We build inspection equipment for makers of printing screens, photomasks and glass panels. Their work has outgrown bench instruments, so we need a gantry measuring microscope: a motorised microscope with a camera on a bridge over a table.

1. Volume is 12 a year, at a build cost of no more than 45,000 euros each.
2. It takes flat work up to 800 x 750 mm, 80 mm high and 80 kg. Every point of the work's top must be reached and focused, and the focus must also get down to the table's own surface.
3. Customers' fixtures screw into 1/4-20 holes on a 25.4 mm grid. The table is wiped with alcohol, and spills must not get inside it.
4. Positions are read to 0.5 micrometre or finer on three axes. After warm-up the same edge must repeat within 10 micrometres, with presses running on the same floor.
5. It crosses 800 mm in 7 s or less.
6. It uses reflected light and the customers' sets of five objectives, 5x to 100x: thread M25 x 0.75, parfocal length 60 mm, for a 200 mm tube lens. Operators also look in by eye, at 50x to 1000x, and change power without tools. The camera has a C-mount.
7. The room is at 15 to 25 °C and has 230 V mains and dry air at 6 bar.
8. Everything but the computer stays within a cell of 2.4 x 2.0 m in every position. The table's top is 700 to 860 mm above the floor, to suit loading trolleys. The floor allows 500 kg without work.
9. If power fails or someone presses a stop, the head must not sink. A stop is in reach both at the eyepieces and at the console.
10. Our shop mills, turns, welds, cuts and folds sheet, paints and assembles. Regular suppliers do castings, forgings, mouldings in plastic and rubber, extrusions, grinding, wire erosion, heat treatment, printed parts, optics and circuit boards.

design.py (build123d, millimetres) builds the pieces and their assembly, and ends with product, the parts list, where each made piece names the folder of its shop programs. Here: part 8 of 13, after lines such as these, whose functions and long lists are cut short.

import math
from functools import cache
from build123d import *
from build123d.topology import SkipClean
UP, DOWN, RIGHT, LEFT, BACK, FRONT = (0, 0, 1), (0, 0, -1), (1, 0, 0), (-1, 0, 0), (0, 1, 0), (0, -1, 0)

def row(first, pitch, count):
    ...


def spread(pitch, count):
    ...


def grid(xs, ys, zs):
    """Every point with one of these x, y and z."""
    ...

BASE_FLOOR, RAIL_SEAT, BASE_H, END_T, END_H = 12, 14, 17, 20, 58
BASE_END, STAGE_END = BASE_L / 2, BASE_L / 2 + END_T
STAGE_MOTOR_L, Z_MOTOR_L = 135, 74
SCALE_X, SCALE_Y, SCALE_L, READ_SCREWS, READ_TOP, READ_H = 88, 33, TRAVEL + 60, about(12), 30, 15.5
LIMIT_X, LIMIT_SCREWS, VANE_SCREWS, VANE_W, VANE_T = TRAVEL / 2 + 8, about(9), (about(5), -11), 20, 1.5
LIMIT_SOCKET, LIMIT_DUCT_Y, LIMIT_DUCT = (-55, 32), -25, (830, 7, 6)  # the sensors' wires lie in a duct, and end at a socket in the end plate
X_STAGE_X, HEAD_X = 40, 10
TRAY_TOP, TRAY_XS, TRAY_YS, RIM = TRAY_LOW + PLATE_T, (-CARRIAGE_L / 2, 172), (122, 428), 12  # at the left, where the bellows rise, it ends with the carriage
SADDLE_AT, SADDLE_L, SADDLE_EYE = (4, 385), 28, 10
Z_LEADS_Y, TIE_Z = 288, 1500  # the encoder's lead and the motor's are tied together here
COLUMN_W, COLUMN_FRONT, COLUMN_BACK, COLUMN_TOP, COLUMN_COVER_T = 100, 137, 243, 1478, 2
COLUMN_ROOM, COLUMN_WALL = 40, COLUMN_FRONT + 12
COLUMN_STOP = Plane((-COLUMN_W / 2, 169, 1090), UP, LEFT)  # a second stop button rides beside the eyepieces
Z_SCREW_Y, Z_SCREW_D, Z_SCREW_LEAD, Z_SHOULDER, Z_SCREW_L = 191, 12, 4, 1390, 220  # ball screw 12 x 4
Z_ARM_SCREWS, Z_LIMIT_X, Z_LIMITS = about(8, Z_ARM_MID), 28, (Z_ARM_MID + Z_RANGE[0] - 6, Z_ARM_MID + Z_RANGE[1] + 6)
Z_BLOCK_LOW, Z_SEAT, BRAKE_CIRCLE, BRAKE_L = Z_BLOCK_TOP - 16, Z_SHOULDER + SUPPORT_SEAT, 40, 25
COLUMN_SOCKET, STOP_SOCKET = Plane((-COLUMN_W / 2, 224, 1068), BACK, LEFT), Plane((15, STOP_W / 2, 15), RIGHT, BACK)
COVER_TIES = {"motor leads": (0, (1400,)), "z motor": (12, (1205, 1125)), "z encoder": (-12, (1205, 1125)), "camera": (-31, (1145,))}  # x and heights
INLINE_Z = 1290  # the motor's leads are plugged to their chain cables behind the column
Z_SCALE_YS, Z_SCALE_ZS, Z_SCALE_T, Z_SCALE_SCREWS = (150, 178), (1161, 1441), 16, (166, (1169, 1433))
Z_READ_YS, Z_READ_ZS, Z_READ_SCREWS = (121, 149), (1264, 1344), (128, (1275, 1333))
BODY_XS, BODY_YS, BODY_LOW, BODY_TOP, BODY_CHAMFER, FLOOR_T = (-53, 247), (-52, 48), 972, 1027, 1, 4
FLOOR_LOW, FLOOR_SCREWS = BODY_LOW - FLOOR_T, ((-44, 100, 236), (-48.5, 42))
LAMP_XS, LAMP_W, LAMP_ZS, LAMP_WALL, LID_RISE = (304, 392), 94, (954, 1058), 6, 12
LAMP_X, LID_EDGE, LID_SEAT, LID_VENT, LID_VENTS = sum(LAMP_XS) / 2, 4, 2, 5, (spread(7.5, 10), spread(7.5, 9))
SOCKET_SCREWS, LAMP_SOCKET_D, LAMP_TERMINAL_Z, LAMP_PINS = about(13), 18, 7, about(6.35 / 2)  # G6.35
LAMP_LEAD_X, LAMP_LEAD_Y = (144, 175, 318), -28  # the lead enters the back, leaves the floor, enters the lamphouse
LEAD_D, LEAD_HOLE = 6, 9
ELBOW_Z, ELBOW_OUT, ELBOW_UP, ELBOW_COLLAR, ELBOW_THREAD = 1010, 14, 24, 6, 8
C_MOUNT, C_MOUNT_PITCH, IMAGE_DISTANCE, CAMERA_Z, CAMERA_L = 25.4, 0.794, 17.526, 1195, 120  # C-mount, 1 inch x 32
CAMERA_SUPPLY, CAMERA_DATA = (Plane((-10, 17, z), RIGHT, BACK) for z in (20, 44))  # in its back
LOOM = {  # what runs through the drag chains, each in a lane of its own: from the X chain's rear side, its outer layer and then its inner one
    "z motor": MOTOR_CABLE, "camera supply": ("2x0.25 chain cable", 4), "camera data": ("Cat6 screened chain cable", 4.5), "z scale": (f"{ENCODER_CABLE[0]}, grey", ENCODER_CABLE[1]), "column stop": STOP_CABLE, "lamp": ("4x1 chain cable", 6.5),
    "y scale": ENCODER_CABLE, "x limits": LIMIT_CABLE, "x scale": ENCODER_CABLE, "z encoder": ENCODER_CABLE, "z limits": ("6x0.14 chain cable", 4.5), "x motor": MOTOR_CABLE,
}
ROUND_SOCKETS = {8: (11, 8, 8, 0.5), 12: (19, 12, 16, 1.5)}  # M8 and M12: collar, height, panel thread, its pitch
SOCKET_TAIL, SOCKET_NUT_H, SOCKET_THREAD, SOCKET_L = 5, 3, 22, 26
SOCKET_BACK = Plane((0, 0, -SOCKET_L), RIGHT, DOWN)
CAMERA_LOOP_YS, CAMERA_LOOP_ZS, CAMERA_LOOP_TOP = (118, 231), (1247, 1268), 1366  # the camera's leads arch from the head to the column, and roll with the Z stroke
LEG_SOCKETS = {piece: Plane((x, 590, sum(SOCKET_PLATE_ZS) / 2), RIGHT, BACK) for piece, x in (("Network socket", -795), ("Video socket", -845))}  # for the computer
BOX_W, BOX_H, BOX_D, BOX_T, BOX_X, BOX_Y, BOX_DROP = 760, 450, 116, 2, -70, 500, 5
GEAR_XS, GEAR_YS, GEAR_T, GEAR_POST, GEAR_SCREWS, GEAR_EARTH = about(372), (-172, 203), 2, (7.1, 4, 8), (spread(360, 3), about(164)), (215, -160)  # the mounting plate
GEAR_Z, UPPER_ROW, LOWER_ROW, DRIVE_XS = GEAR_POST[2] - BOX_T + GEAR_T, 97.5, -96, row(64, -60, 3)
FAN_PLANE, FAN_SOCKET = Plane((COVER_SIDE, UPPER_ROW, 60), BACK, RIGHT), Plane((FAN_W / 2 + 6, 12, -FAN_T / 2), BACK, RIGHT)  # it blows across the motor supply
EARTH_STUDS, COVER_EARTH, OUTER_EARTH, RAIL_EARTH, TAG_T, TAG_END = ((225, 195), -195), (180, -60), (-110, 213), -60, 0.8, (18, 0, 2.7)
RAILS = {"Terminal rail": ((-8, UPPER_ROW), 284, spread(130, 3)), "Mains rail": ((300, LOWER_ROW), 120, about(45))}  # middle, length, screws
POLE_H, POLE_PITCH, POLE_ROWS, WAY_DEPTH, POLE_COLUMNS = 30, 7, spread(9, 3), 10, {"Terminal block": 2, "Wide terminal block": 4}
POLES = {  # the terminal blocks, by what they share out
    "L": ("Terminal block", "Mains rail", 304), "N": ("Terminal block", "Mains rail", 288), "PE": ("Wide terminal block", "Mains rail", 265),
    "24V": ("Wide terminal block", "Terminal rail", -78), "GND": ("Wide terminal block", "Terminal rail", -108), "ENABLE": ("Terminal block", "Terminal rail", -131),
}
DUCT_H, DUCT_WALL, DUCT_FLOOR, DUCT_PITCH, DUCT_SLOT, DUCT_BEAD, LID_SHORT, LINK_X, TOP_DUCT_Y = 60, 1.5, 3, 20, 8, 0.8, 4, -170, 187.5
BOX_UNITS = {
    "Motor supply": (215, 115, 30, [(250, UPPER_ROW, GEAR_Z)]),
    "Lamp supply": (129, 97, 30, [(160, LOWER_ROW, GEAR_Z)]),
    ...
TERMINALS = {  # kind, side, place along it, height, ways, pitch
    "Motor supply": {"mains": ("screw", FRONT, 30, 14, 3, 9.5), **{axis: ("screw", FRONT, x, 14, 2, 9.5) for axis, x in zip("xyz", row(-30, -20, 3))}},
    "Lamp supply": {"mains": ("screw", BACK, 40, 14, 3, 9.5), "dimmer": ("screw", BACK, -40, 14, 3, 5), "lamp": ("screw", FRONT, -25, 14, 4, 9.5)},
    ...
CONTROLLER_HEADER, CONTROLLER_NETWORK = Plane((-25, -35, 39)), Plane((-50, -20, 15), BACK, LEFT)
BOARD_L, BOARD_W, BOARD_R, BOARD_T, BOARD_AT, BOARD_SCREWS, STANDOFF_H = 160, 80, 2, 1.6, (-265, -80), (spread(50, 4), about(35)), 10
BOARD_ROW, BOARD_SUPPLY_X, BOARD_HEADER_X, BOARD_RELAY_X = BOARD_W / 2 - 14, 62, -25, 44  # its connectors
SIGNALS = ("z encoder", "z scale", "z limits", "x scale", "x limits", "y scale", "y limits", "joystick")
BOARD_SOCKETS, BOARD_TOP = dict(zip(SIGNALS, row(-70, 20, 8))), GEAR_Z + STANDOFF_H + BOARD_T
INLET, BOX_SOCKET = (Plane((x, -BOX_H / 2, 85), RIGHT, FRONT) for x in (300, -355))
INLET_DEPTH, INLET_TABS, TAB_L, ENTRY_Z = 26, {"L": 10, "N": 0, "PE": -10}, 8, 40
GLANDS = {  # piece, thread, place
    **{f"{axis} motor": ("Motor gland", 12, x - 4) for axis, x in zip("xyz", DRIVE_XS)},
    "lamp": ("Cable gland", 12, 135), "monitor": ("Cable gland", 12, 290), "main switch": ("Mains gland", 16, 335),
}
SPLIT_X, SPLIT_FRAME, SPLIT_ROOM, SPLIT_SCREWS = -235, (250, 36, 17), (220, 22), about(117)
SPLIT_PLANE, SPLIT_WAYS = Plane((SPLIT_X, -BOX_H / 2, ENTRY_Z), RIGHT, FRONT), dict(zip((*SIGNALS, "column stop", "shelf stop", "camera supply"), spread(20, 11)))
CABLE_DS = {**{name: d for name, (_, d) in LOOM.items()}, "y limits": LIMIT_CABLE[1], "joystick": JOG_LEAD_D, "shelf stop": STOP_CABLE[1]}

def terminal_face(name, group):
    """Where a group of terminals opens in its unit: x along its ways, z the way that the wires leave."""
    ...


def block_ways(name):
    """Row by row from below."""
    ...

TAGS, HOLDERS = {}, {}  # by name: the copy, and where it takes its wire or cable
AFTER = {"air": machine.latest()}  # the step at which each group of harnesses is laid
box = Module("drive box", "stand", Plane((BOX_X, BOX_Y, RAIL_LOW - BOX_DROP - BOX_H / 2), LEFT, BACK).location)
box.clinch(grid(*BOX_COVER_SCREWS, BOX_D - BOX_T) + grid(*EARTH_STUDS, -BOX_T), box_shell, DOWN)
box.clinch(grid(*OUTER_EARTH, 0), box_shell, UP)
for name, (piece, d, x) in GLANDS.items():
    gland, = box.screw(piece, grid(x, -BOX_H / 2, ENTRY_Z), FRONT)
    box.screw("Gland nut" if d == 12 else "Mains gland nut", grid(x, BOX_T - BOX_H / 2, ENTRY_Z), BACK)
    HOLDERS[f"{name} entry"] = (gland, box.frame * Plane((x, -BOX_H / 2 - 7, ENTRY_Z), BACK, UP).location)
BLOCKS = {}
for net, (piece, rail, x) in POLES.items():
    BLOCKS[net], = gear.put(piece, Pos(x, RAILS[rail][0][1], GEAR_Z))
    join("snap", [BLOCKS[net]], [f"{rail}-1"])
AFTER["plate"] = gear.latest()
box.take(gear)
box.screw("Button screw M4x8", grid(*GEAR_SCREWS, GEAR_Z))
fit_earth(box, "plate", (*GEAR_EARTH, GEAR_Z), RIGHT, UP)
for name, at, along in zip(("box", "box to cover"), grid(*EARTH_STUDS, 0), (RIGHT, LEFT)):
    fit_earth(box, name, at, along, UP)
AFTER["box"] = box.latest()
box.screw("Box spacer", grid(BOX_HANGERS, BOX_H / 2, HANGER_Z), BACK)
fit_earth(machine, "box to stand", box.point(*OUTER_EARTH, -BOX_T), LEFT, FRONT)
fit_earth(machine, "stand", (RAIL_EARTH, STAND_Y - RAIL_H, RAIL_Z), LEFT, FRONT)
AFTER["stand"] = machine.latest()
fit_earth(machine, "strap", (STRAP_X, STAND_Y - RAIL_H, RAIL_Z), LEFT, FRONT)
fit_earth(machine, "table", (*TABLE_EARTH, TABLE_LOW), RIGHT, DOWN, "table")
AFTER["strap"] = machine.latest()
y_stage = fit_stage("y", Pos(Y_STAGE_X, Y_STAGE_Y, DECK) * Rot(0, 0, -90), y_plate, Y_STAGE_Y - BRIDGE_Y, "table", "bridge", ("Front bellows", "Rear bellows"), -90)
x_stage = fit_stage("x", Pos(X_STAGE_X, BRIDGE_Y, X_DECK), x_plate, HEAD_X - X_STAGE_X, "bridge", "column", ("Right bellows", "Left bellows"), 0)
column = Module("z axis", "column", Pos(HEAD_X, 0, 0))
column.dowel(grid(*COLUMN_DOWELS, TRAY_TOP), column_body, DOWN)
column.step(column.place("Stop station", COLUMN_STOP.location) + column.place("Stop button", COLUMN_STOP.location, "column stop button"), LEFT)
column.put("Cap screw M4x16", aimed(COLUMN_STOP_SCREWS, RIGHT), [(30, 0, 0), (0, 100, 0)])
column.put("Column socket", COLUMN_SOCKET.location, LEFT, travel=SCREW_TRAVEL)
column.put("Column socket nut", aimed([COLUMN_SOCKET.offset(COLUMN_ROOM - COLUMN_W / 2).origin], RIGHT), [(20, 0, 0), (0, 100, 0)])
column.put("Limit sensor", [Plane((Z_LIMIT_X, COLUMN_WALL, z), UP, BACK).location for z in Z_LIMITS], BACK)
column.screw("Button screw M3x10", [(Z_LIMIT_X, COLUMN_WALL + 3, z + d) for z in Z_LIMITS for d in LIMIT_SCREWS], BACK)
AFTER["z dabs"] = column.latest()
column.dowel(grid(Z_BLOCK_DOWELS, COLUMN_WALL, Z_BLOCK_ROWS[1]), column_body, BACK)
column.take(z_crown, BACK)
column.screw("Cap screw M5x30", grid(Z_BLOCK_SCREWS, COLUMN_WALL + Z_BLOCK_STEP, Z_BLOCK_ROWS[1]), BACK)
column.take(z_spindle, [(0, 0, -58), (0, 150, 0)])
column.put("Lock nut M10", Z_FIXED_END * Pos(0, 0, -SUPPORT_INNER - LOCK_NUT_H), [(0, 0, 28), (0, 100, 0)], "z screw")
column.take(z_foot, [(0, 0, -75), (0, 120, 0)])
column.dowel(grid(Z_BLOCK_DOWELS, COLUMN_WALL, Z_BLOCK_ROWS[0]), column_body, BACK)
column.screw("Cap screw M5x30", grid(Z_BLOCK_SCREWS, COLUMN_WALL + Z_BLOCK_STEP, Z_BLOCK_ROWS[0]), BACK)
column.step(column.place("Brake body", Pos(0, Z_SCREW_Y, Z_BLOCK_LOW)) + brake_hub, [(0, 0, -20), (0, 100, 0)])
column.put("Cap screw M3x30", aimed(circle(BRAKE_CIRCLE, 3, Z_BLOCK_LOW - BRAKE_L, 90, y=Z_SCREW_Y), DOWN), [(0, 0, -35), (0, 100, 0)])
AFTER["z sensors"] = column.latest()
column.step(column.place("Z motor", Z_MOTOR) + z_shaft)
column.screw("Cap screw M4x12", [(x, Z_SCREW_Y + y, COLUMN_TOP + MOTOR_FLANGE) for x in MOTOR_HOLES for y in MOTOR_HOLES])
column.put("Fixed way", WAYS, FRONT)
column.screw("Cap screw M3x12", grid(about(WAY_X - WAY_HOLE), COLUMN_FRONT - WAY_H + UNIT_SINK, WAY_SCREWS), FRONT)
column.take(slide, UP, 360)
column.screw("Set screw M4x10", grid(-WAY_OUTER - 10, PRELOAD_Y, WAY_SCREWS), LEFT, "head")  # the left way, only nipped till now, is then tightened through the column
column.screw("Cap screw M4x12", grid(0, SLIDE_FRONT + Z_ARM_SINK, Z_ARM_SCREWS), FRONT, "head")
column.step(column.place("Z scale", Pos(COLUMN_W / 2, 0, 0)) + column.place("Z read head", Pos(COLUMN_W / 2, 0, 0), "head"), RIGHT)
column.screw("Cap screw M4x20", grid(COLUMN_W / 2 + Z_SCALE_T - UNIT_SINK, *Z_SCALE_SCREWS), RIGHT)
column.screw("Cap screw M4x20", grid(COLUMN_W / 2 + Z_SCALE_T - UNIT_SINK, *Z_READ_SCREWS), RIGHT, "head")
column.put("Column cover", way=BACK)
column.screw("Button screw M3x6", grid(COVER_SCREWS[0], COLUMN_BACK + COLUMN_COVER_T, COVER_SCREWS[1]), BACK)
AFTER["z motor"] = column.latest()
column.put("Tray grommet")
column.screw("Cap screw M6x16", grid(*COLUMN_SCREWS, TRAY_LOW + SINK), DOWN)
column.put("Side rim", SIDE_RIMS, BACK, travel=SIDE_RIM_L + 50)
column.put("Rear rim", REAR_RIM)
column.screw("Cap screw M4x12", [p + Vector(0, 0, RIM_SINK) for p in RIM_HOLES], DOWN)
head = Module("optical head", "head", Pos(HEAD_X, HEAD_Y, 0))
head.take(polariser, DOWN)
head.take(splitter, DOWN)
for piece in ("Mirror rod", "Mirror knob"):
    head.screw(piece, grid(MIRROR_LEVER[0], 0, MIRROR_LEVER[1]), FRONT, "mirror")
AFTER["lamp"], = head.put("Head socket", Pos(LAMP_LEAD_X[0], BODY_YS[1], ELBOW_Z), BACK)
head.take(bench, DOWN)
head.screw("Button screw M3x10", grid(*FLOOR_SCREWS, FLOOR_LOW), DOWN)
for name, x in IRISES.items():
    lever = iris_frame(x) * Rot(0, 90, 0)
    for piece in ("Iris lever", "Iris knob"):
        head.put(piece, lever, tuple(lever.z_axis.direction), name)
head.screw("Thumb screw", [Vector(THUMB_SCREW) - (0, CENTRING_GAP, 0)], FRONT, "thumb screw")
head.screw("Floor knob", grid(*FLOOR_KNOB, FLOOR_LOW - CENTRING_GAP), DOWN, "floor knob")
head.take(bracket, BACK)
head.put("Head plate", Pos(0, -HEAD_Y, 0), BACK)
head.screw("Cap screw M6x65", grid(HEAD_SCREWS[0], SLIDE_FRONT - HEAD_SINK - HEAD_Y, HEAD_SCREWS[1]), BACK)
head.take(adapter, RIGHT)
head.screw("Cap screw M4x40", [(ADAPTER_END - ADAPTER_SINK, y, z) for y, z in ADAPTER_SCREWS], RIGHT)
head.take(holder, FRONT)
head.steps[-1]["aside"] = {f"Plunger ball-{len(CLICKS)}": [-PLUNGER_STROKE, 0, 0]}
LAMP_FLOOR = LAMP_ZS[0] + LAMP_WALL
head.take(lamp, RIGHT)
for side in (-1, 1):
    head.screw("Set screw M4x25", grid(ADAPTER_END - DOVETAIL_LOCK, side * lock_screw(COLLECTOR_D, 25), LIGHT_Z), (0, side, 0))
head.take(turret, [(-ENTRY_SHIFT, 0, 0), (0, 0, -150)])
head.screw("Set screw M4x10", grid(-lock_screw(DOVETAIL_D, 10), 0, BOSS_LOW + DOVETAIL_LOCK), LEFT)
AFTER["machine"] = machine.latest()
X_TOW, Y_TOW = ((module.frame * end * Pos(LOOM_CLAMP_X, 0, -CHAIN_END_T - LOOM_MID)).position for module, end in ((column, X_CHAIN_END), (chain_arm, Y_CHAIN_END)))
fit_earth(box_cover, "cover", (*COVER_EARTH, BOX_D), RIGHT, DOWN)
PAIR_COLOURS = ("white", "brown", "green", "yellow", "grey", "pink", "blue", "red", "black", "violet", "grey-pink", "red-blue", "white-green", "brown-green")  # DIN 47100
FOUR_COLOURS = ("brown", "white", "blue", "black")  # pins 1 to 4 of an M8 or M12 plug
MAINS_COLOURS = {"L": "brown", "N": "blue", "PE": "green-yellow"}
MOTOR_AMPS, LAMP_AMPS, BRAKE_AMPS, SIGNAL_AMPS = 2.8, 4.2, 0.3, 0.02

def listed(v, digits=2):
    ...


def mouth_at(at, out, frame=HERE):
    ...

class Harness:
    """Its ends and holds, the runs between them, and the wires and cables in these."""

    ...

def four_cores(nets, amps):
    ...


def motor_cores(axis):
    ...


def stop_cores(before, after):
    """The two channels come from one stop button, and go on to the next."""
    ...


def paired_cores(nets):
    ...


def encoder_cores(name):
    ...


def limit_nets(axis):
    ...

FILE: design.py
LIMIT_PINS = {"x": (1, 3, 2, 4), "y": (1, 3, 2, 4), "z": (1, 2, 3, 4, 5, 6)}  # of the panel sockets, net by net


def limit_cores(axis):
    return [(net, pin, k, (PAIR_COLOURS if axis == "z" else FOUR_COLOURS)[pin - 1], amps) for (net, k, _, _, amps), pin in zip(paired_cores(limit_nets(axis)), LIMIT_PINS[axis])]


def in_box(*points):
    return [box.point(*p) for p in points]


# ---- In the drive box: terminals are named by their unit and their group
UNITS = {
    "breaker": ("Circuit breaker", 0), "K1": ("Contactor", 0), "K2": ("Contactor", 1), "relay": ("Safety relay", 0), "controller": ("Motion controller", 0), "field": ("Field terminals", 0),
    "48V": ("Motor supply", 0), "logic": ("Logic supply", 0), "lamp": ("Lamp supply", 0), **{axis: ("Stepper drive", k) for k, axis in enumerate("xyz")},
}
MARKS = {"mains": "L N PE", "line": "L N", "load": "L N", "link": "L N", "out": "V+ V-", "control": "A1 A2 21 22", "inputs": "S11 S12 S21 S22 S33 S34", "outputs": "A1 A2 13 14 23 24 33 34"}
BOARD_TERMINALS = {"J9": BOARD_SUPPLY_X, "J10": BOARD_RELAY_X}
DUCT_END, BRANCH, WIRE_R = 360, 30, 7
DUCT_BENDS = (DUCT_END - LINK_X, DUCT_END - LINK_X + TOP_DUCT_Y)  # along the ducts, from the main one's mains end


def terminate(harness, name, ways=(), **more):
    """A unit's group of terminals, some ways of a terminal block, or a terminal block of the board."""
    unit, group = name.split(" ", 1)
    if unit == "board":
        return harness.board(name, group, (BOARD_AT[0] + BOARD_TERMINALS[group], BOARD_AT[1] + BOARD_ROW + 10, BOARD_TOP + 4), BACK)
    if group == "block":
        piece, rail, x = POLES[unit]
        pins = {str(k): Vector(block_ways(piece)[int(k) - 1]) + (x, RAILS[rail][0][1], GEAR_Z) for k in ways}
        return harness.end(name, BLOCKS[unit], "ferrule", box.frame * Pos(sum(pins.values(), Vector()) / len(pins)), pins={k: box.point(*p) for k, p in pins.items()})
    piece, copy = UNITS[unit]
    (kind, *_, count, pitch), face = TERMINALS[piece][group], box.frame * Pos(BOX_UNITS[piece][3][copy]) * terminal_face(piece, group).location
    if kind == "plug":
        return harness.end(name, f"{piece}-{copy + 1}", f"pluggable {pitch} {count}", face, keyed="coding pins, and a marker on each plug", **more)
    marks = MARKS.get(group, "").split() or [str(k) for k in row(1, 1, count)]
    return harness.end(name, f"{piece}-{copy + 1}", "ferrule", face, pins={mark: listed(face * Pos(x, 0, 0)) for mark, x in zip(marks, spread(pitch, count))})


def in_ducts(name, aside, z, wires, **cover):
    """Wires on the mounting plate: they keep to one lane of the ducts, and leave it through the slot nearest to each terminal."""
    harness, (first, second), taps, forks = Harness(name, "plate"), DUCT_BENDS, {}, {}
    harness.wires += [list(wire) for wire in wires]

    def lane(s):
        return (DUCT_END - s, aside, z) if s < first else (LINK_X + aside, s - first, z) if s < second else (LINK_X + s - second, TOP_DUCT_Y - aside, z)

    def slot(v, origin=0):
        return origin + DUCT_PITCH * round((v - origin) / DUCT_PITCH)

    contacts = [contact.split(".") for wire in wires for contact in wire[1:3]]
    for end in dict(contacts):
        if end == "fan":  # its wires have slack, so that the cover can be lifted to unplug them
            harness.end(end, "Fan-1", "JST XH 2", box.frame * FAN_PLANE.location * FAN_SOCKET.location)
            x, y, high = (box.frame.inverse() * Pos(harness.at(end))).position
            taps[end] = (second + DUCT_END - LINK_X, [(x, y + 12, high), (x - 10, y + 20, high + 35), (x - 3, TOP_DUCT_Y, high + 35), (x - 3, TOP_DUCT_Y, z)])
            continue
        terminate(harness, end, sorted({pin for other, pin in contacts if other == end}, key=str))
        x, y, high = (box.frame.inverse() * Pos(harness.at(end))).position
        if end.startswith("controller"):
            taps[end] = (first + slot(y, UPPER_ROW), [(LINK_X + aside, y, high)])
        elif y > UPPER_ROW + POLE_H:
            taps[end] = (second + slot(x) - LINK_X, [(x, y + 5, high), (slot(x), TOP_DUCT_Y - 17, high), (slot(x), TOP_DUCT_Y - aside, high)])
        else:
            high, toward = (52 + z / 5, 0) if end.endswith("block") else (high, -math.copysign(3, y))
            taps[end] = (min(DUCT_END - slot(x), first + 10), [(x, y + toward, high), (slot(x), math.copysign(24, y), high), (slot(x), aside, high)])
    hub = sorted(s for s, _ in taps.values())[len(taps) // 2]
    for end, (s, corners) in taps.items():
        inward = 1 if s < hub else -1
        forks.setdefault(s + inward * BRANCH, []).append([end, *in_box(*corners, lane(s + inward * (BRANCH - WIRE_R)))])
    low, high = min(forks), max(forks)
    spine, last = forks[low].pop(), forks[high].pop()
    bends = {s: (LINK_X + aside, y, z) for s, y in zip(DUCT_BENDS, (aside, TOP_DUCT_Y - aside)) if low < s < high}
    for s in sorted([*forks, *bends]):
        if s in bends:
            spine.append((*box.point(*bends[s]), 2 * WIRE_R))
        elif forks[s]:
            spine.append(harness.hold(f"fork {len(harness.holds) + 1}", lane(s), Vector(lane(s + 1)) - lane(s), box.frame))
            for branch in forks[s]:
                harness.run(*branch, spine[-1], radius=WIRE_R, **cover)
    harness.run(*spine, *last[::-1], radius=WIRE_R, **cover)
    stations = [low, *sorted(s for s in forks if forks[s]), high]
    for run, start, end in zip(harness.runs[1 - len(stations):], stations, stations[1:]):
        if end - start > 3 * BRANCH or {run["via"][0], run["via"][-1]} <= set(harness.holds):
            run["in"] = ("Main duct-1", "Link duct-1", "Top duct-1")[sum(start + end > 2 * bend for bend in DUCT_BENDS)]

def wire_plate():
    def mains(start, end, amps, nets=("L", "N")):
        """From marks L and N, or from these ways of the blocks."""
        return [(net, *[f"{pole} block.{place}" if isinstance(place, int) else f"{place}.{pole}" for place in (start, end)], f"1 mm2 600 V {MAINS_COLOURS[pole]}", amps) for pole, net in zip("LN", nets)]

    in_ducts("Mains", -9, 30, [
        *mains("breaker load", 6, 6), *mains(5, "K1 mains", 2.5), *mains(4, "lamp mains", 1.2), *mains(3, "logic mains", 0.8), *mains("K2 mains", "48V mains", 2.5, ("L_K2", "N_K2")),
        *[("PE", f"PE block.{way}", f"{unit} mains.PE", "1.5 mm2 green-yellow") for way, unit in ((11, "lamp"), (12, "48V"))],
    ])
    link = Harness("Contactor link", "plate")
    link.wires += [list(wire) for wire in mains("K1 link", "K2 link", 2.5, ("L_K1", "N_K1"))]
    link.run(terminate(link, "K1 link"), 9, *in_box((80, 150, 60), (108, 150, 60)), 9, terminate(link, "K2 link"), radius=WIRE_R)
    in_ducts("Motor power", 10, 62, [(net, f"48V {axis}.{pin}", f"{axis} power.{pin}", f"1 mm2 {colour}", MOTOR_AMPS) for axis in "xyz" for pin, net, colour in ((1, "48V", "red"), (2, "0V_48", "black"))])
    for axis, aside in zip("xyz", spread(-5, 3)):
        lines = [f"{axis.upper()}_{line}{pole}" for line in ("STEP", "DIR") for pole in "+-"]
        in_ducts(f"{axis.upper()} step", aside, 17, [(net, f"controller {axis}.{k}", f"{axis} step.{k}", f"0.25 mm2 {colour}", amps) for net, k, _, colour, amps in paired_cores(lines)], cover="twisted")
    jog, column_stop, shelf_stop, camera_supply = (f"field {name} inside" for name in ("jog", "column stop", "shelf stop", "camera supply"))
    loads = (("relay outputs.A1", "relay outputs.A2", 0.15), ("controller power.1", "controller power.2", 0.4), ("board J9.1", "board J9.2", 0.8), ("fan.1", "fan.2", 0.1), (f"{camera_supply}.1", f"{camera_supply}.2", 0.2))
    plus = [("logic out.V+", 2.5), *[(contact, amps) for contact, _, amps in loads], ("relay outputs.13", 0.2), ("relay outputs.23", 0.2)]
    minus = [("logic out.V-", 2.5), *[(contact, amps) for _, contact, amps in loads], ("K1 control.A2", 0.2), ("K2 control.A2", 0.2), *[(f"{axis} enable.2", SIGNAL_AMPS) for axis in "xyz"], ("PE block.5", 0)]
    enabled = [("relay outputs.34", 0.4), ("board J10.2", BRAKE_AMPS), *[(f"{axis} enable.1", SIGNAL_AMPS) for axis in "xyz"]]
    renamed = {"board J9.1": ">+24V_IN", "board J10.2": ">BRAKE+", "PE block.5": ">PE"}
    wires = [(net + renamed.get(contact, ""), f"{net} block.{way}", contact, colour, amps) for net, colour, contacts in (("24V", "red", plus), ("GND", "blue", minus), ("ENABLE", "violet", enabled)) for way, (contact, amps) in enumerate(contacts, 1)]
    wires += [("+24V", "board J10.1", "relay outputs.33", "red", 0.4), ("COIL_K1", "relay outputs.14", "K1 control.A1", "violet", 0.2), ("COIL_K2", "relay outputs.24", "K2 control.A1", "violet", 0.2)]
    loops = {f"STOP{k}": (f"relay inputs.S{k}1", *[f"{stop}.{pin}" for stop in (shelf_stop, column_stop, jog) for pin in (2 * k - 1, 2 * k)], f"relay inputs.S{k}2") for k in (1, 2)}
    loops["RESET"] = ("relay inputs.S33", f"{jog}.5", f"{jog}.6", "K1 control.21", "K1 control.22", "K2 control.21", "K2 control.22", "relay inputs.S34")
    wires += [(f"{name}_{link}", start, end, "yellow", 0.05) for name, loop in loops.items() for link, start, end in zip("ABCD", loop[::2], loop[1::2])]
    wires += [(net, f"{jog}.{k + 6}", f"lamp dimmer.{k}", "white", SIGNAL_AMPS) for k, net in enumerate(DIMMER_NETS, 1)]
    in_ducts("Control", 0, 48, [(net, start, end, f"{0.25 if end.startswith('fan') else 0.5} mm2 {colour}", amps) for net, start, end, colour, amps in wires])
    ribbon, (x, y) = Harness("Ribbon", "plate"), BOARD_AT
    ribbon.board("board", "J11", (x + BOARD_HEADER_X, y + BOARD_ROW + 3, BOARD_TOP + 12), BACK)
    ribbon.ends["board"]["exit"] = box.way(BACK)
    header = box.frame * Pos(BOX_UNITS["Motion controller"][3][0]) * CONTROLLER_HEADER.location
    ribbon.end("controller", "Motion controller-1", "IDC 26", header, exit=box.way(FRONT))
    ribbon.stations["controller"] = ((header * Pos(0, -3, 3)).position, *[Vector(box.way(FRONT))] * 2)
    ribbon.run("board", 20, 20, "controller", radius=20, spare=4)
    ribbon.cable(("ribbon 26-way", 0.95), "board", "controller")


def earth_tag(harness, name, on):
    return harness.end(name, on, "ring M4", TAGS[name][1], drawn=TAGS[name][0])


def earth_wire(name, after, start, corners, end, size=1.5):
    harness = Harness(name, after)
    harness.run(earth_tag(harness, *start), *corners, earth_tag(harness, *end), radius=12)
    harness.wires.append(["PE", f"{start[0]}.1", f"{end[0]}.1", f"{size} mm2 green-yellow"])


def inlet_tabs(harness, name, poles):
    tips = {pole: box.frame * INLET.location * Plane((INLET_TABS[pole], 0, -INLET_DEPTH - TAB_L), RIGHT, DOWN).location for pole in poles}
    middle = sum((tip.position for tip in tips.values()), Vector()) / len(tips)
    return harness.end(name, "Mains inlet-1", "spade 6.3", mouth_at(middle, box.way(BACK)), pins={pole: listed(tip) for pole, tip in tips.items()})


def wire_box():
    earth = Harness("Earth", "box")
    x, high = POLES["PE"][2] - POLE_PITCH / 2, 70
    fork = earth.hold("fork", (x, -138, high), FRONT, box.frame)
    earth.run(terminate(earth, "PE block", (1, 2, 3)), 27, fork, radius=18, spare=1)
    for way, (end, corners) in enumerate((
        (earth_tag(earth, "plate", "Mounting plate-1"), grid(x - 4, GEAR_EARTH[1], (high, GEAR_Z + TAG_END[2]))),
        (earth_tag(earth, "box", "Drive box-1"), grid(x, EARTH_STUDS[1], (high, TAG_END[2]))),
        (inlet_tabs(earth, "inlet", ["PE"]), [(x, -150, high), (275, -152, 90), (290, -160, 85)]),
    ), 1):
        earth.run(fork, *in_box(*corners), end, radius=10)
        earth.wires.append(["PE", f"PE block.{way}", f"{end}.{'PE' if end == 'inlet' else 1}", "1.5 mm2 green-yellow"])
    earth_wire("Cover earth", "box", ("box to cover", "Drive box-1"), [15, *in_box((160, -190, 75), (150, -110, 95), (225, -120, 70)), 25], ("cover", "Drive box cover-1"))
    earth_wire("Stand earth", "stand", ("box to stand", "Drive box-1"), [50, (-80, 490, 662), (-92, 528, 666), 14], ("stand", "Rear rail-1"))
    earth_wire("Table earth", "strap", ("strap", "Rear rail-1"), [17, (450, 510, 660), (405, 480, 670), 20], ("table", "Bottom skin-1"))
    patch = Harness("Patch lead", "box")
    patch.end("controller", "Motion controller-1", "RJ45", box.frame * Pos(BOX_UNITS["Motion controller"][3][0]) * CONTROLLER_NETWORK.location)
    patch.end("socket", "Network socket-2", "RJ45", box.frame * BOX_SOCKET.location * SOCKET_BACK.location)
    patch.run("controller", 23, 25, patch.mount("tie", "patch lead", 4.5, -1), 45, 35, "socket", radius=22, spare=3)
    patch.cable(("Cat6 screened patch cable, grey", 4.5), "controller", "socket")


def into_box(harness, name, last, radius=37):
    """From the last hold under the drive box, up through the cable's gland or grommet, and on to its terminals; returns its end."""
    gland = name in GLANDS
    entry = harness.grip(f"{name} entry", f"{name} entry")
    (x, y, _), (last_x, last_y, z), u = harness.at(entry), harness.at(last), GLANDS[name][2] if gland else SPLIT_X + SPLIT_WAYS[name]
    harness.run(last, (max(x - 70, last_x + 20), last_y, z), (x, y, z), entry, radius=radius)
    if name in ("lamp", "joystick"):
        end, corners = harness.strip("strip", (u, 25 - BOX_H / 2, ENTRY_Z), BACK, box.frame), []
    elif gland:
        end, corners = terminate(harness, name, fitted_in_place=True), []
    elif name in SIGNALS:
        end = board_socket(harness, name)
        corners = in_box((u, -205, ENTRY_Z), (u, -165, 92), (u, BOARD_AT[1] - BOARD_ROW, 92))
    else:
        end, corners = terminate(harness, f"field {name}"), [38, 22]
    harness.run(entry, *corners, end, radius=30)
    return end


def board_socket(harness, name):
    return harness.board(f"board {name}", f"J{SIGNALS.index(name) + 1}", (BOARD_AT[0] + BOARD_SOCKETS[name], BOARD_AT[1] - BOARD_ROW, BOARD_TOP + 8.4), UP)


def through_loom(harness, name, way, first, cores, radius, start=None):
    """From where it joins the loom, through the chains and down the leg to the drive box."""
    lane = harness.lane(name, first, "box 1" if name in GLANDS else "box 2")
    harness.run(*way(harness.at(lane[0])), *lane, radius=radius)
    harness.cable(LOOM[name], start or next(iter(harness.ends)), into_box(harness, name, lane[-1]), cores)


# ---- On the stages and in the column
def sensor_wires(harness, axis, sensors):
    supply, ground, *signals = zip(limit_nets(axis), LIMIT_PINS[axis])
    for sensor, signal in zip(sensors, signals):
        harness.wires += [[net, f"{sensor}.{k}", f"socket.{pin}", f"AWG26 {colour}", 0.03] for k, ((net, pin), colour) in enumerate(zip((supply, ground, signal), ("brown", "blue", "black")), 1)]


def wire_stage(axis, stage, number):
    harness, z, (y, high) = Harness(f"{axis.upper()} sensors", f"{axis} sensors"), BASE_FLOOR + 2, LIMIT_SOCKET
    near, far = (harness.end(name, f"Limit sensor-{2 * number - k}", "lead", stage.frame * Plane((x - 13, -SCALE_Y, z), BACK, LEFT).location) for name, k, x in (("near", 1, -LIMIT_X), ("far", 0, LIMIT_X)))
    inside = SOCKET_TAIL - BASE_END
    harness.end("socket", f"Stage socket-{number}", "solder", mouth_at((inside, y, high), RIGHT, stage.frame), pitch=1.5)
    fork, dab = (harness.hold(name, (x, LIMIT_DUCT_Y, z), LEFT, stage.frame, by="glue", on=f"Stage base-{number}") for name, x in (("first dab", -515), ("second dab", -555)))
    harness.run(near, 10, 10, fork, dab, stage.point(inside + 12, LIMIT_DUCT_Y, z), stage.point(inside + 9, -40, high), 9, "socket", radius=6)
    harness.run(far, 10, stage.point(LIMIT_DUCT[0] / 2 + 8, LIMIT_DUCT_Y, z), fork, radius=10, **{"in": f"Sensor duct-{number}"})
    sensor_wires(harness, axis, (near, far) if axis == "x" else (far, near))


def wire_column():
    inner, x, y = Harness("Z sensors and brake", "z sensors"), COLUMN_ROOM - 1.8, COLUMN_WALL + 2.4
    low, high = (inner.end(name, f"Limit sensor-{5 + k}", "lead", column.frame * Plane((Z_LIMIT_X + 6, y, z), UP, RIGHT).location) for k, (name, z) in enumerate(zip(("low", "high"), Z_LIMITS)))
    dabs = [inner.hold(f"dab {k}", (x, y, z), DOWN, column.frame, by="glue", on="Column-1", after=AFTER["z dabs"]) for k, z in enumerate((1340, 1260, 1195, 1135), 1)]
    tie = inner.mount("tie", "column", 3.8, -1)
    inner.end("socket", "Column socket-1", "solder", column.frame * COLUMN_SOCKET.location * mouth_at((0, 0, COLUMN_ROOM - COLUMN_W / 2 - SOCKET_TAIL), DOWN), pitch=1.6)
    inner.run(high, column.point(x, y, Z_LIMITS[1]), *dabs, 45, 20, tie, 22, 15, "socket", radius=6)
    inner.run(low, column.point(x, y, Z_LIMITS[0]), dabs[2], radius=4)
    inner.run(inner.end("brake", "Brake body-1", "lead", mouth_at((23, Z_SCREW_Y, Z_BLOCK_LOW - 18), RIGHT, column.frame)), 10, column.point(33, 170, 1090), 20, tie, radius=8)
    sensor_wires(inner, "z", (low, high))
    inner.wires += [[net, f"brake.{k}", f"socket.{4 + k}", f"AWG24 {colour}", BRAKE_AMPS] for k, net, colour in ((1, "BRAKE+", "red"), (2, "BRAKE-", "black"))]

    back, top = COLUMN_BACK + COLUMN_COVER_T, COLUMN_TOP + Z_MOTOR_L

    def cover_ties(harness, name, d):
        x, zs = COVER_TIES[name]
        return [harness.hold(f"cover tie {k}", (x, back + d / 2, z), DOWN, column.frame, tie="Column cover-1") for k, z in enumerate(zs, 1)]

    def down_the_tray(first, last):
        """Aslant through the tray's slot, then under it to the cable's lane; the upper layer dips under the lamp's cable."""
        return lambda lane: [(first, back + 4, 1080), *[(last, 350, lane.Z)] * (lane.Z > X_TOW.Z), (last, lane.Y, lane.Z)]

    leads = Harness("Z motor leads", "z motor")
    fork, tie = leads.hold("tie", (0, Z_LEADS_Y, TIE_Z), DOWN, column.frame), cover_ties(leads, "motor leads", 9.6)[0]
    leads.run(fork, 25, 25, tie, radius=30, cover="ties")
    for name, kind, plug, cores, exit_, corners, lane_x in (
        ("z motor", ("4x0.5 screened cable", 5), "M12 4", motor_cores("z"), mouth_at((0, Z_SCREW_Y + 28, top - 7), BACK), [(Z_LEADS_Y - 3, top - 7, 35)], -24),
        ("z encoder", ("8x0.14 screened cable, twisted pairs, light blue", 4.5), "M12 8", encoder_cores("z encoder"), mouth_at((0, 172, top), UP), [(172, top + 31, 31), (275, top + 31, 50), (Z_LEADS_Y, TIE_Z + 15, 50)], -30),
    ):
        chain_cable, inline = Harness(name.capitalize(), "machine"), (COVER_TIES[name][0], back + 9, INLINE_Z)
        leads.run(leads.end(name, "Z motor-1", "lead", column.frame * exit_), *[(HEAD_X, y, z, r) for y, z, r in corners], fork, radius=30)
        leads.run(tie, 15, 15, leads.end(f"{name} plug", None, plug, mouth_at(inline, UP, column.frame), mates=f"{name.capitalize()}.plug", body="column"), radius=30)
        leads.cable(kind, name, f"{name} plug", cores)
        chain_cable.end("plug", None, plug, mouth_at(inline, DOWN, column.frame), mates=f"Z motor leads.{name} plug", body="column")
        ties, corners = cover_ties(chain_cable, name, CABLE_DS[name]), down_the_tray(min(HEAD_X + inline[0], HEAD_X), lane_x)
        through_loom(chain_cable, name, lambda lane: ["plug", 10, 10, *ties, *corners(lane)], "x tow", cores, 34)

    harness = Harness("Z limits", "machine")
    harness.end("column", "Column socket-1", "M12 8", column.frame * COLUMN_SOCKET.location * Pos(0, 0, ROUND_SOCKETS[12][1]), exit=list(BACK))
    through_loom(harness, "z limits", lambda lane: ["column", 20, (-32, lane.Y, lane.Z)], "x tow", limit_cores("z"), 18)
    harness = Harness("Column stop", "machine")
    harness.end("button", "Stop station-2", "M12 4", column.frame * COLUMN_STOP.location * STOP_SOCKET.location * Pos(0, 0, ROUND_SOCKETS[12][1]))
    through_loom(harness, "column stop", lambda lane: ["button", 20, (-46, 346, lane.Z), (-46, lane.Y, lane.Z)], "x tow", stop_cores("B", "C"), 19)

    harness = Harness("Z scale", "machine")  # its lead lies in a loop on the tray, which pays out the Z stroke
    harness.end("head", "Z read head-1", "lead", mouth_at((COLUMN_W / 2 + Z_SCALE_T / 2, 138, Z_READ_ZS[0]), DOWN, column.frame))
    saddle, low = harness.hold("saddle", (*SADDLE_AT, TRAY_TOP + SADDLE_EYE), LEFT, column.frame, by="Cable saddle-1"), TRAY_TOP + 6
    loop = [20, (88, 146, 1170, 100), (105, 185, 1085, 100), (135, 285, low, 100), (125, SADDLE_AT[1], low + 4, 70)]
    through_loom(harness, "z scale", lambda lane: ["head", *loop, saddle, 38, (-50, lane.Y, lane.Z)], "x tow", encoder_cores("z scale"), 29)

    harness = Harness("Lamp", "machine")  # two cores in parallel each way keep the drop small
    harness.end("head", "Head socket-1", "M12 power 4", mouth_at((LAMP_LEAD_X[0], BODY_YS[1] + ELBOW_OUT, ELBOW_Z + ELBOW_UP), UP, head.frame), drawn="Lamp plug-1")
    cores, clip = four_cores(("LAMP+", "LAMP+", "LAMP-", "LAMP-"), LAMP_AMPS / 2), harness.grip("tray clip", "tray")
    loop = [(*(harness.at("head") + (0, 0, 68)), 55), (150, 270, low, 120), (140, harness.at(clip).Y, low - 1.5, 60)]
    through_loom(harness, "lamp", lambda lane: ["head", *loop, clip, 52, (-57, lane.Y, lane.Z)], "x tow", cores, 25)
    harness.run("strip", 12, 12, terminate(harness, "lamp lamp"), radius=10)
    harness.wires += [[net, f"strip.{k}", f"lamp lamp.{k}", f"1 mm2 {colour}", amps] for net, k, _, colour, amps in cores]

    harness, frame = Harness("Camera", "machine"), head.frame * Pos(0, 0, CAMERA_Z)
    harness.end("supply", "Camera-1", "M8 4", frame * CAMERA_SUPPLY.location * Pos(0, 0, ROUND_SOCKETS[8][1]))
    harness.end("data", "Camera-1", "RJ45", frame * CAMERA_DATA.location)
    first, second, (tie,) = harness.grip("head clip", "head", -1), harness.grip("column clip", "camera"), cover_ties(harness, "camera", 9.2)
    (x, front, _), (_, rear, _), top = harness.at(first), harness.at(second), CAMERA_LOOP_TOP
    fork = harness.hold("fork", (x, front, 1225), UP)
    harness.run("supply", 20, (x, 88, 1195), (x, front, 1195), fork, radius=16, spare=3)
    harness.run("data", 22, (x + 8, 72, 1195), (x, front, 1195), fork, radius=22)
    harness.run(fork, first, *[(x, y, top, (rear - front) / 2) for y in (front, rear)], second, 22, (x + 2, back + 13, 1205), 22, tie, radius=25, cover="braid")
    cores = [("24V", 1, 1, "brown", 0.2), ("GND", 3, 2, "blue", 0.2)]
    through_loom(harness, "camera supply", lambda lane: [tie, *down_the_tray(-18, -32)(lane)], "x tow", cores, 22, "supply")
    lane = harness.lane("camera data", "x tow", "leg 1")
    socket = harness.end("socket", "Network socket-1", "RJ45", LEG_SOCKETS["Network socket"].location * SOCKET_BACK.location)
    harness.run(tie, *down_the_tray(-24, -39)(harness.at(lane[0])), *lane, (*tuple(harness.at(lane[-1]))[:2], harness.at(socket).Z, 35), socket, radius=22)
    harness.cable(LOOM["camera data"], "data", socket)


def wire_lamp():
    harness, (first, second, third), y = Harness("Lamp lead", "lamp"), LAMP_LEAD_X, LAMP_LEAD_Y
    harness.end("socket", "Head socket-1", "lead", head.frame * Plane((first, BODY_YS[1] - ELBOW_THREAD, ELBOW_Z), UP, FRONT).location)
    harness.end("lamp", "Lamp socket-1", "ferrule", head.frame * Plane((LAMP_X - LAMP_SOCKET_D / 2, 0, LAMP_FLOOR + LAMP_TERMINAL_Z), BACK, LEFT).location, pitch=2 * LAMP_PINS[1], after="Lamp socket-1")
    inner, outer = harness.strip("head strip", (second, y, BODY_LOW + 8), DOWN, head.frame, body="head"), harness.strip("lamp strip", (third, y, LAMP_FLOOR + 5), UP, head.frame, body="head")
    floor, house = (harness.hold(piece.lower(), at, along, head.frame, by=f"{piece}-1") for piece, at, along in (("Floor grommet", (second, y, FLOOR_LOW + FLOOR_T / 2), DOWN), ("Lamphouse grommet", (third, y, LAMP_ZS[0] + LAMP_WALL / 2), UP)))
    harness.run("socket", 12, 24, harness.mount("tie", "lamp lead", 3.6), head.point(second, y, ELBOW_Z), inner, radius=8, spare=1)
    harness.run(inner, floor, *[head.point(x, y, z) for x, z in ((second, 901), (278, 901), (third, 935))], house, outer, radius=45)
    harness.run(outer, 9, head.point(third + 1, -14, LAMP_FLOOR + 12), 14, "lamp", radius=6)
    cores = [("LAMP+", 1, 1, "brown", LAMP_AMPS), ("LAMP-", 2, 2, "blue", LAMP_AMPS)]
    harness.cable(("2x1 silicone cable", LEAD_D), inner, outer, cores)
    harness.wires += [[net, f"{start}.{k}", f"{end}.{k}", f"1 mm2 PTFE {colour}", amps] for start, end in (("socket", inner), (outer, "lamp")) for net, k, _, colour, amps in cores]
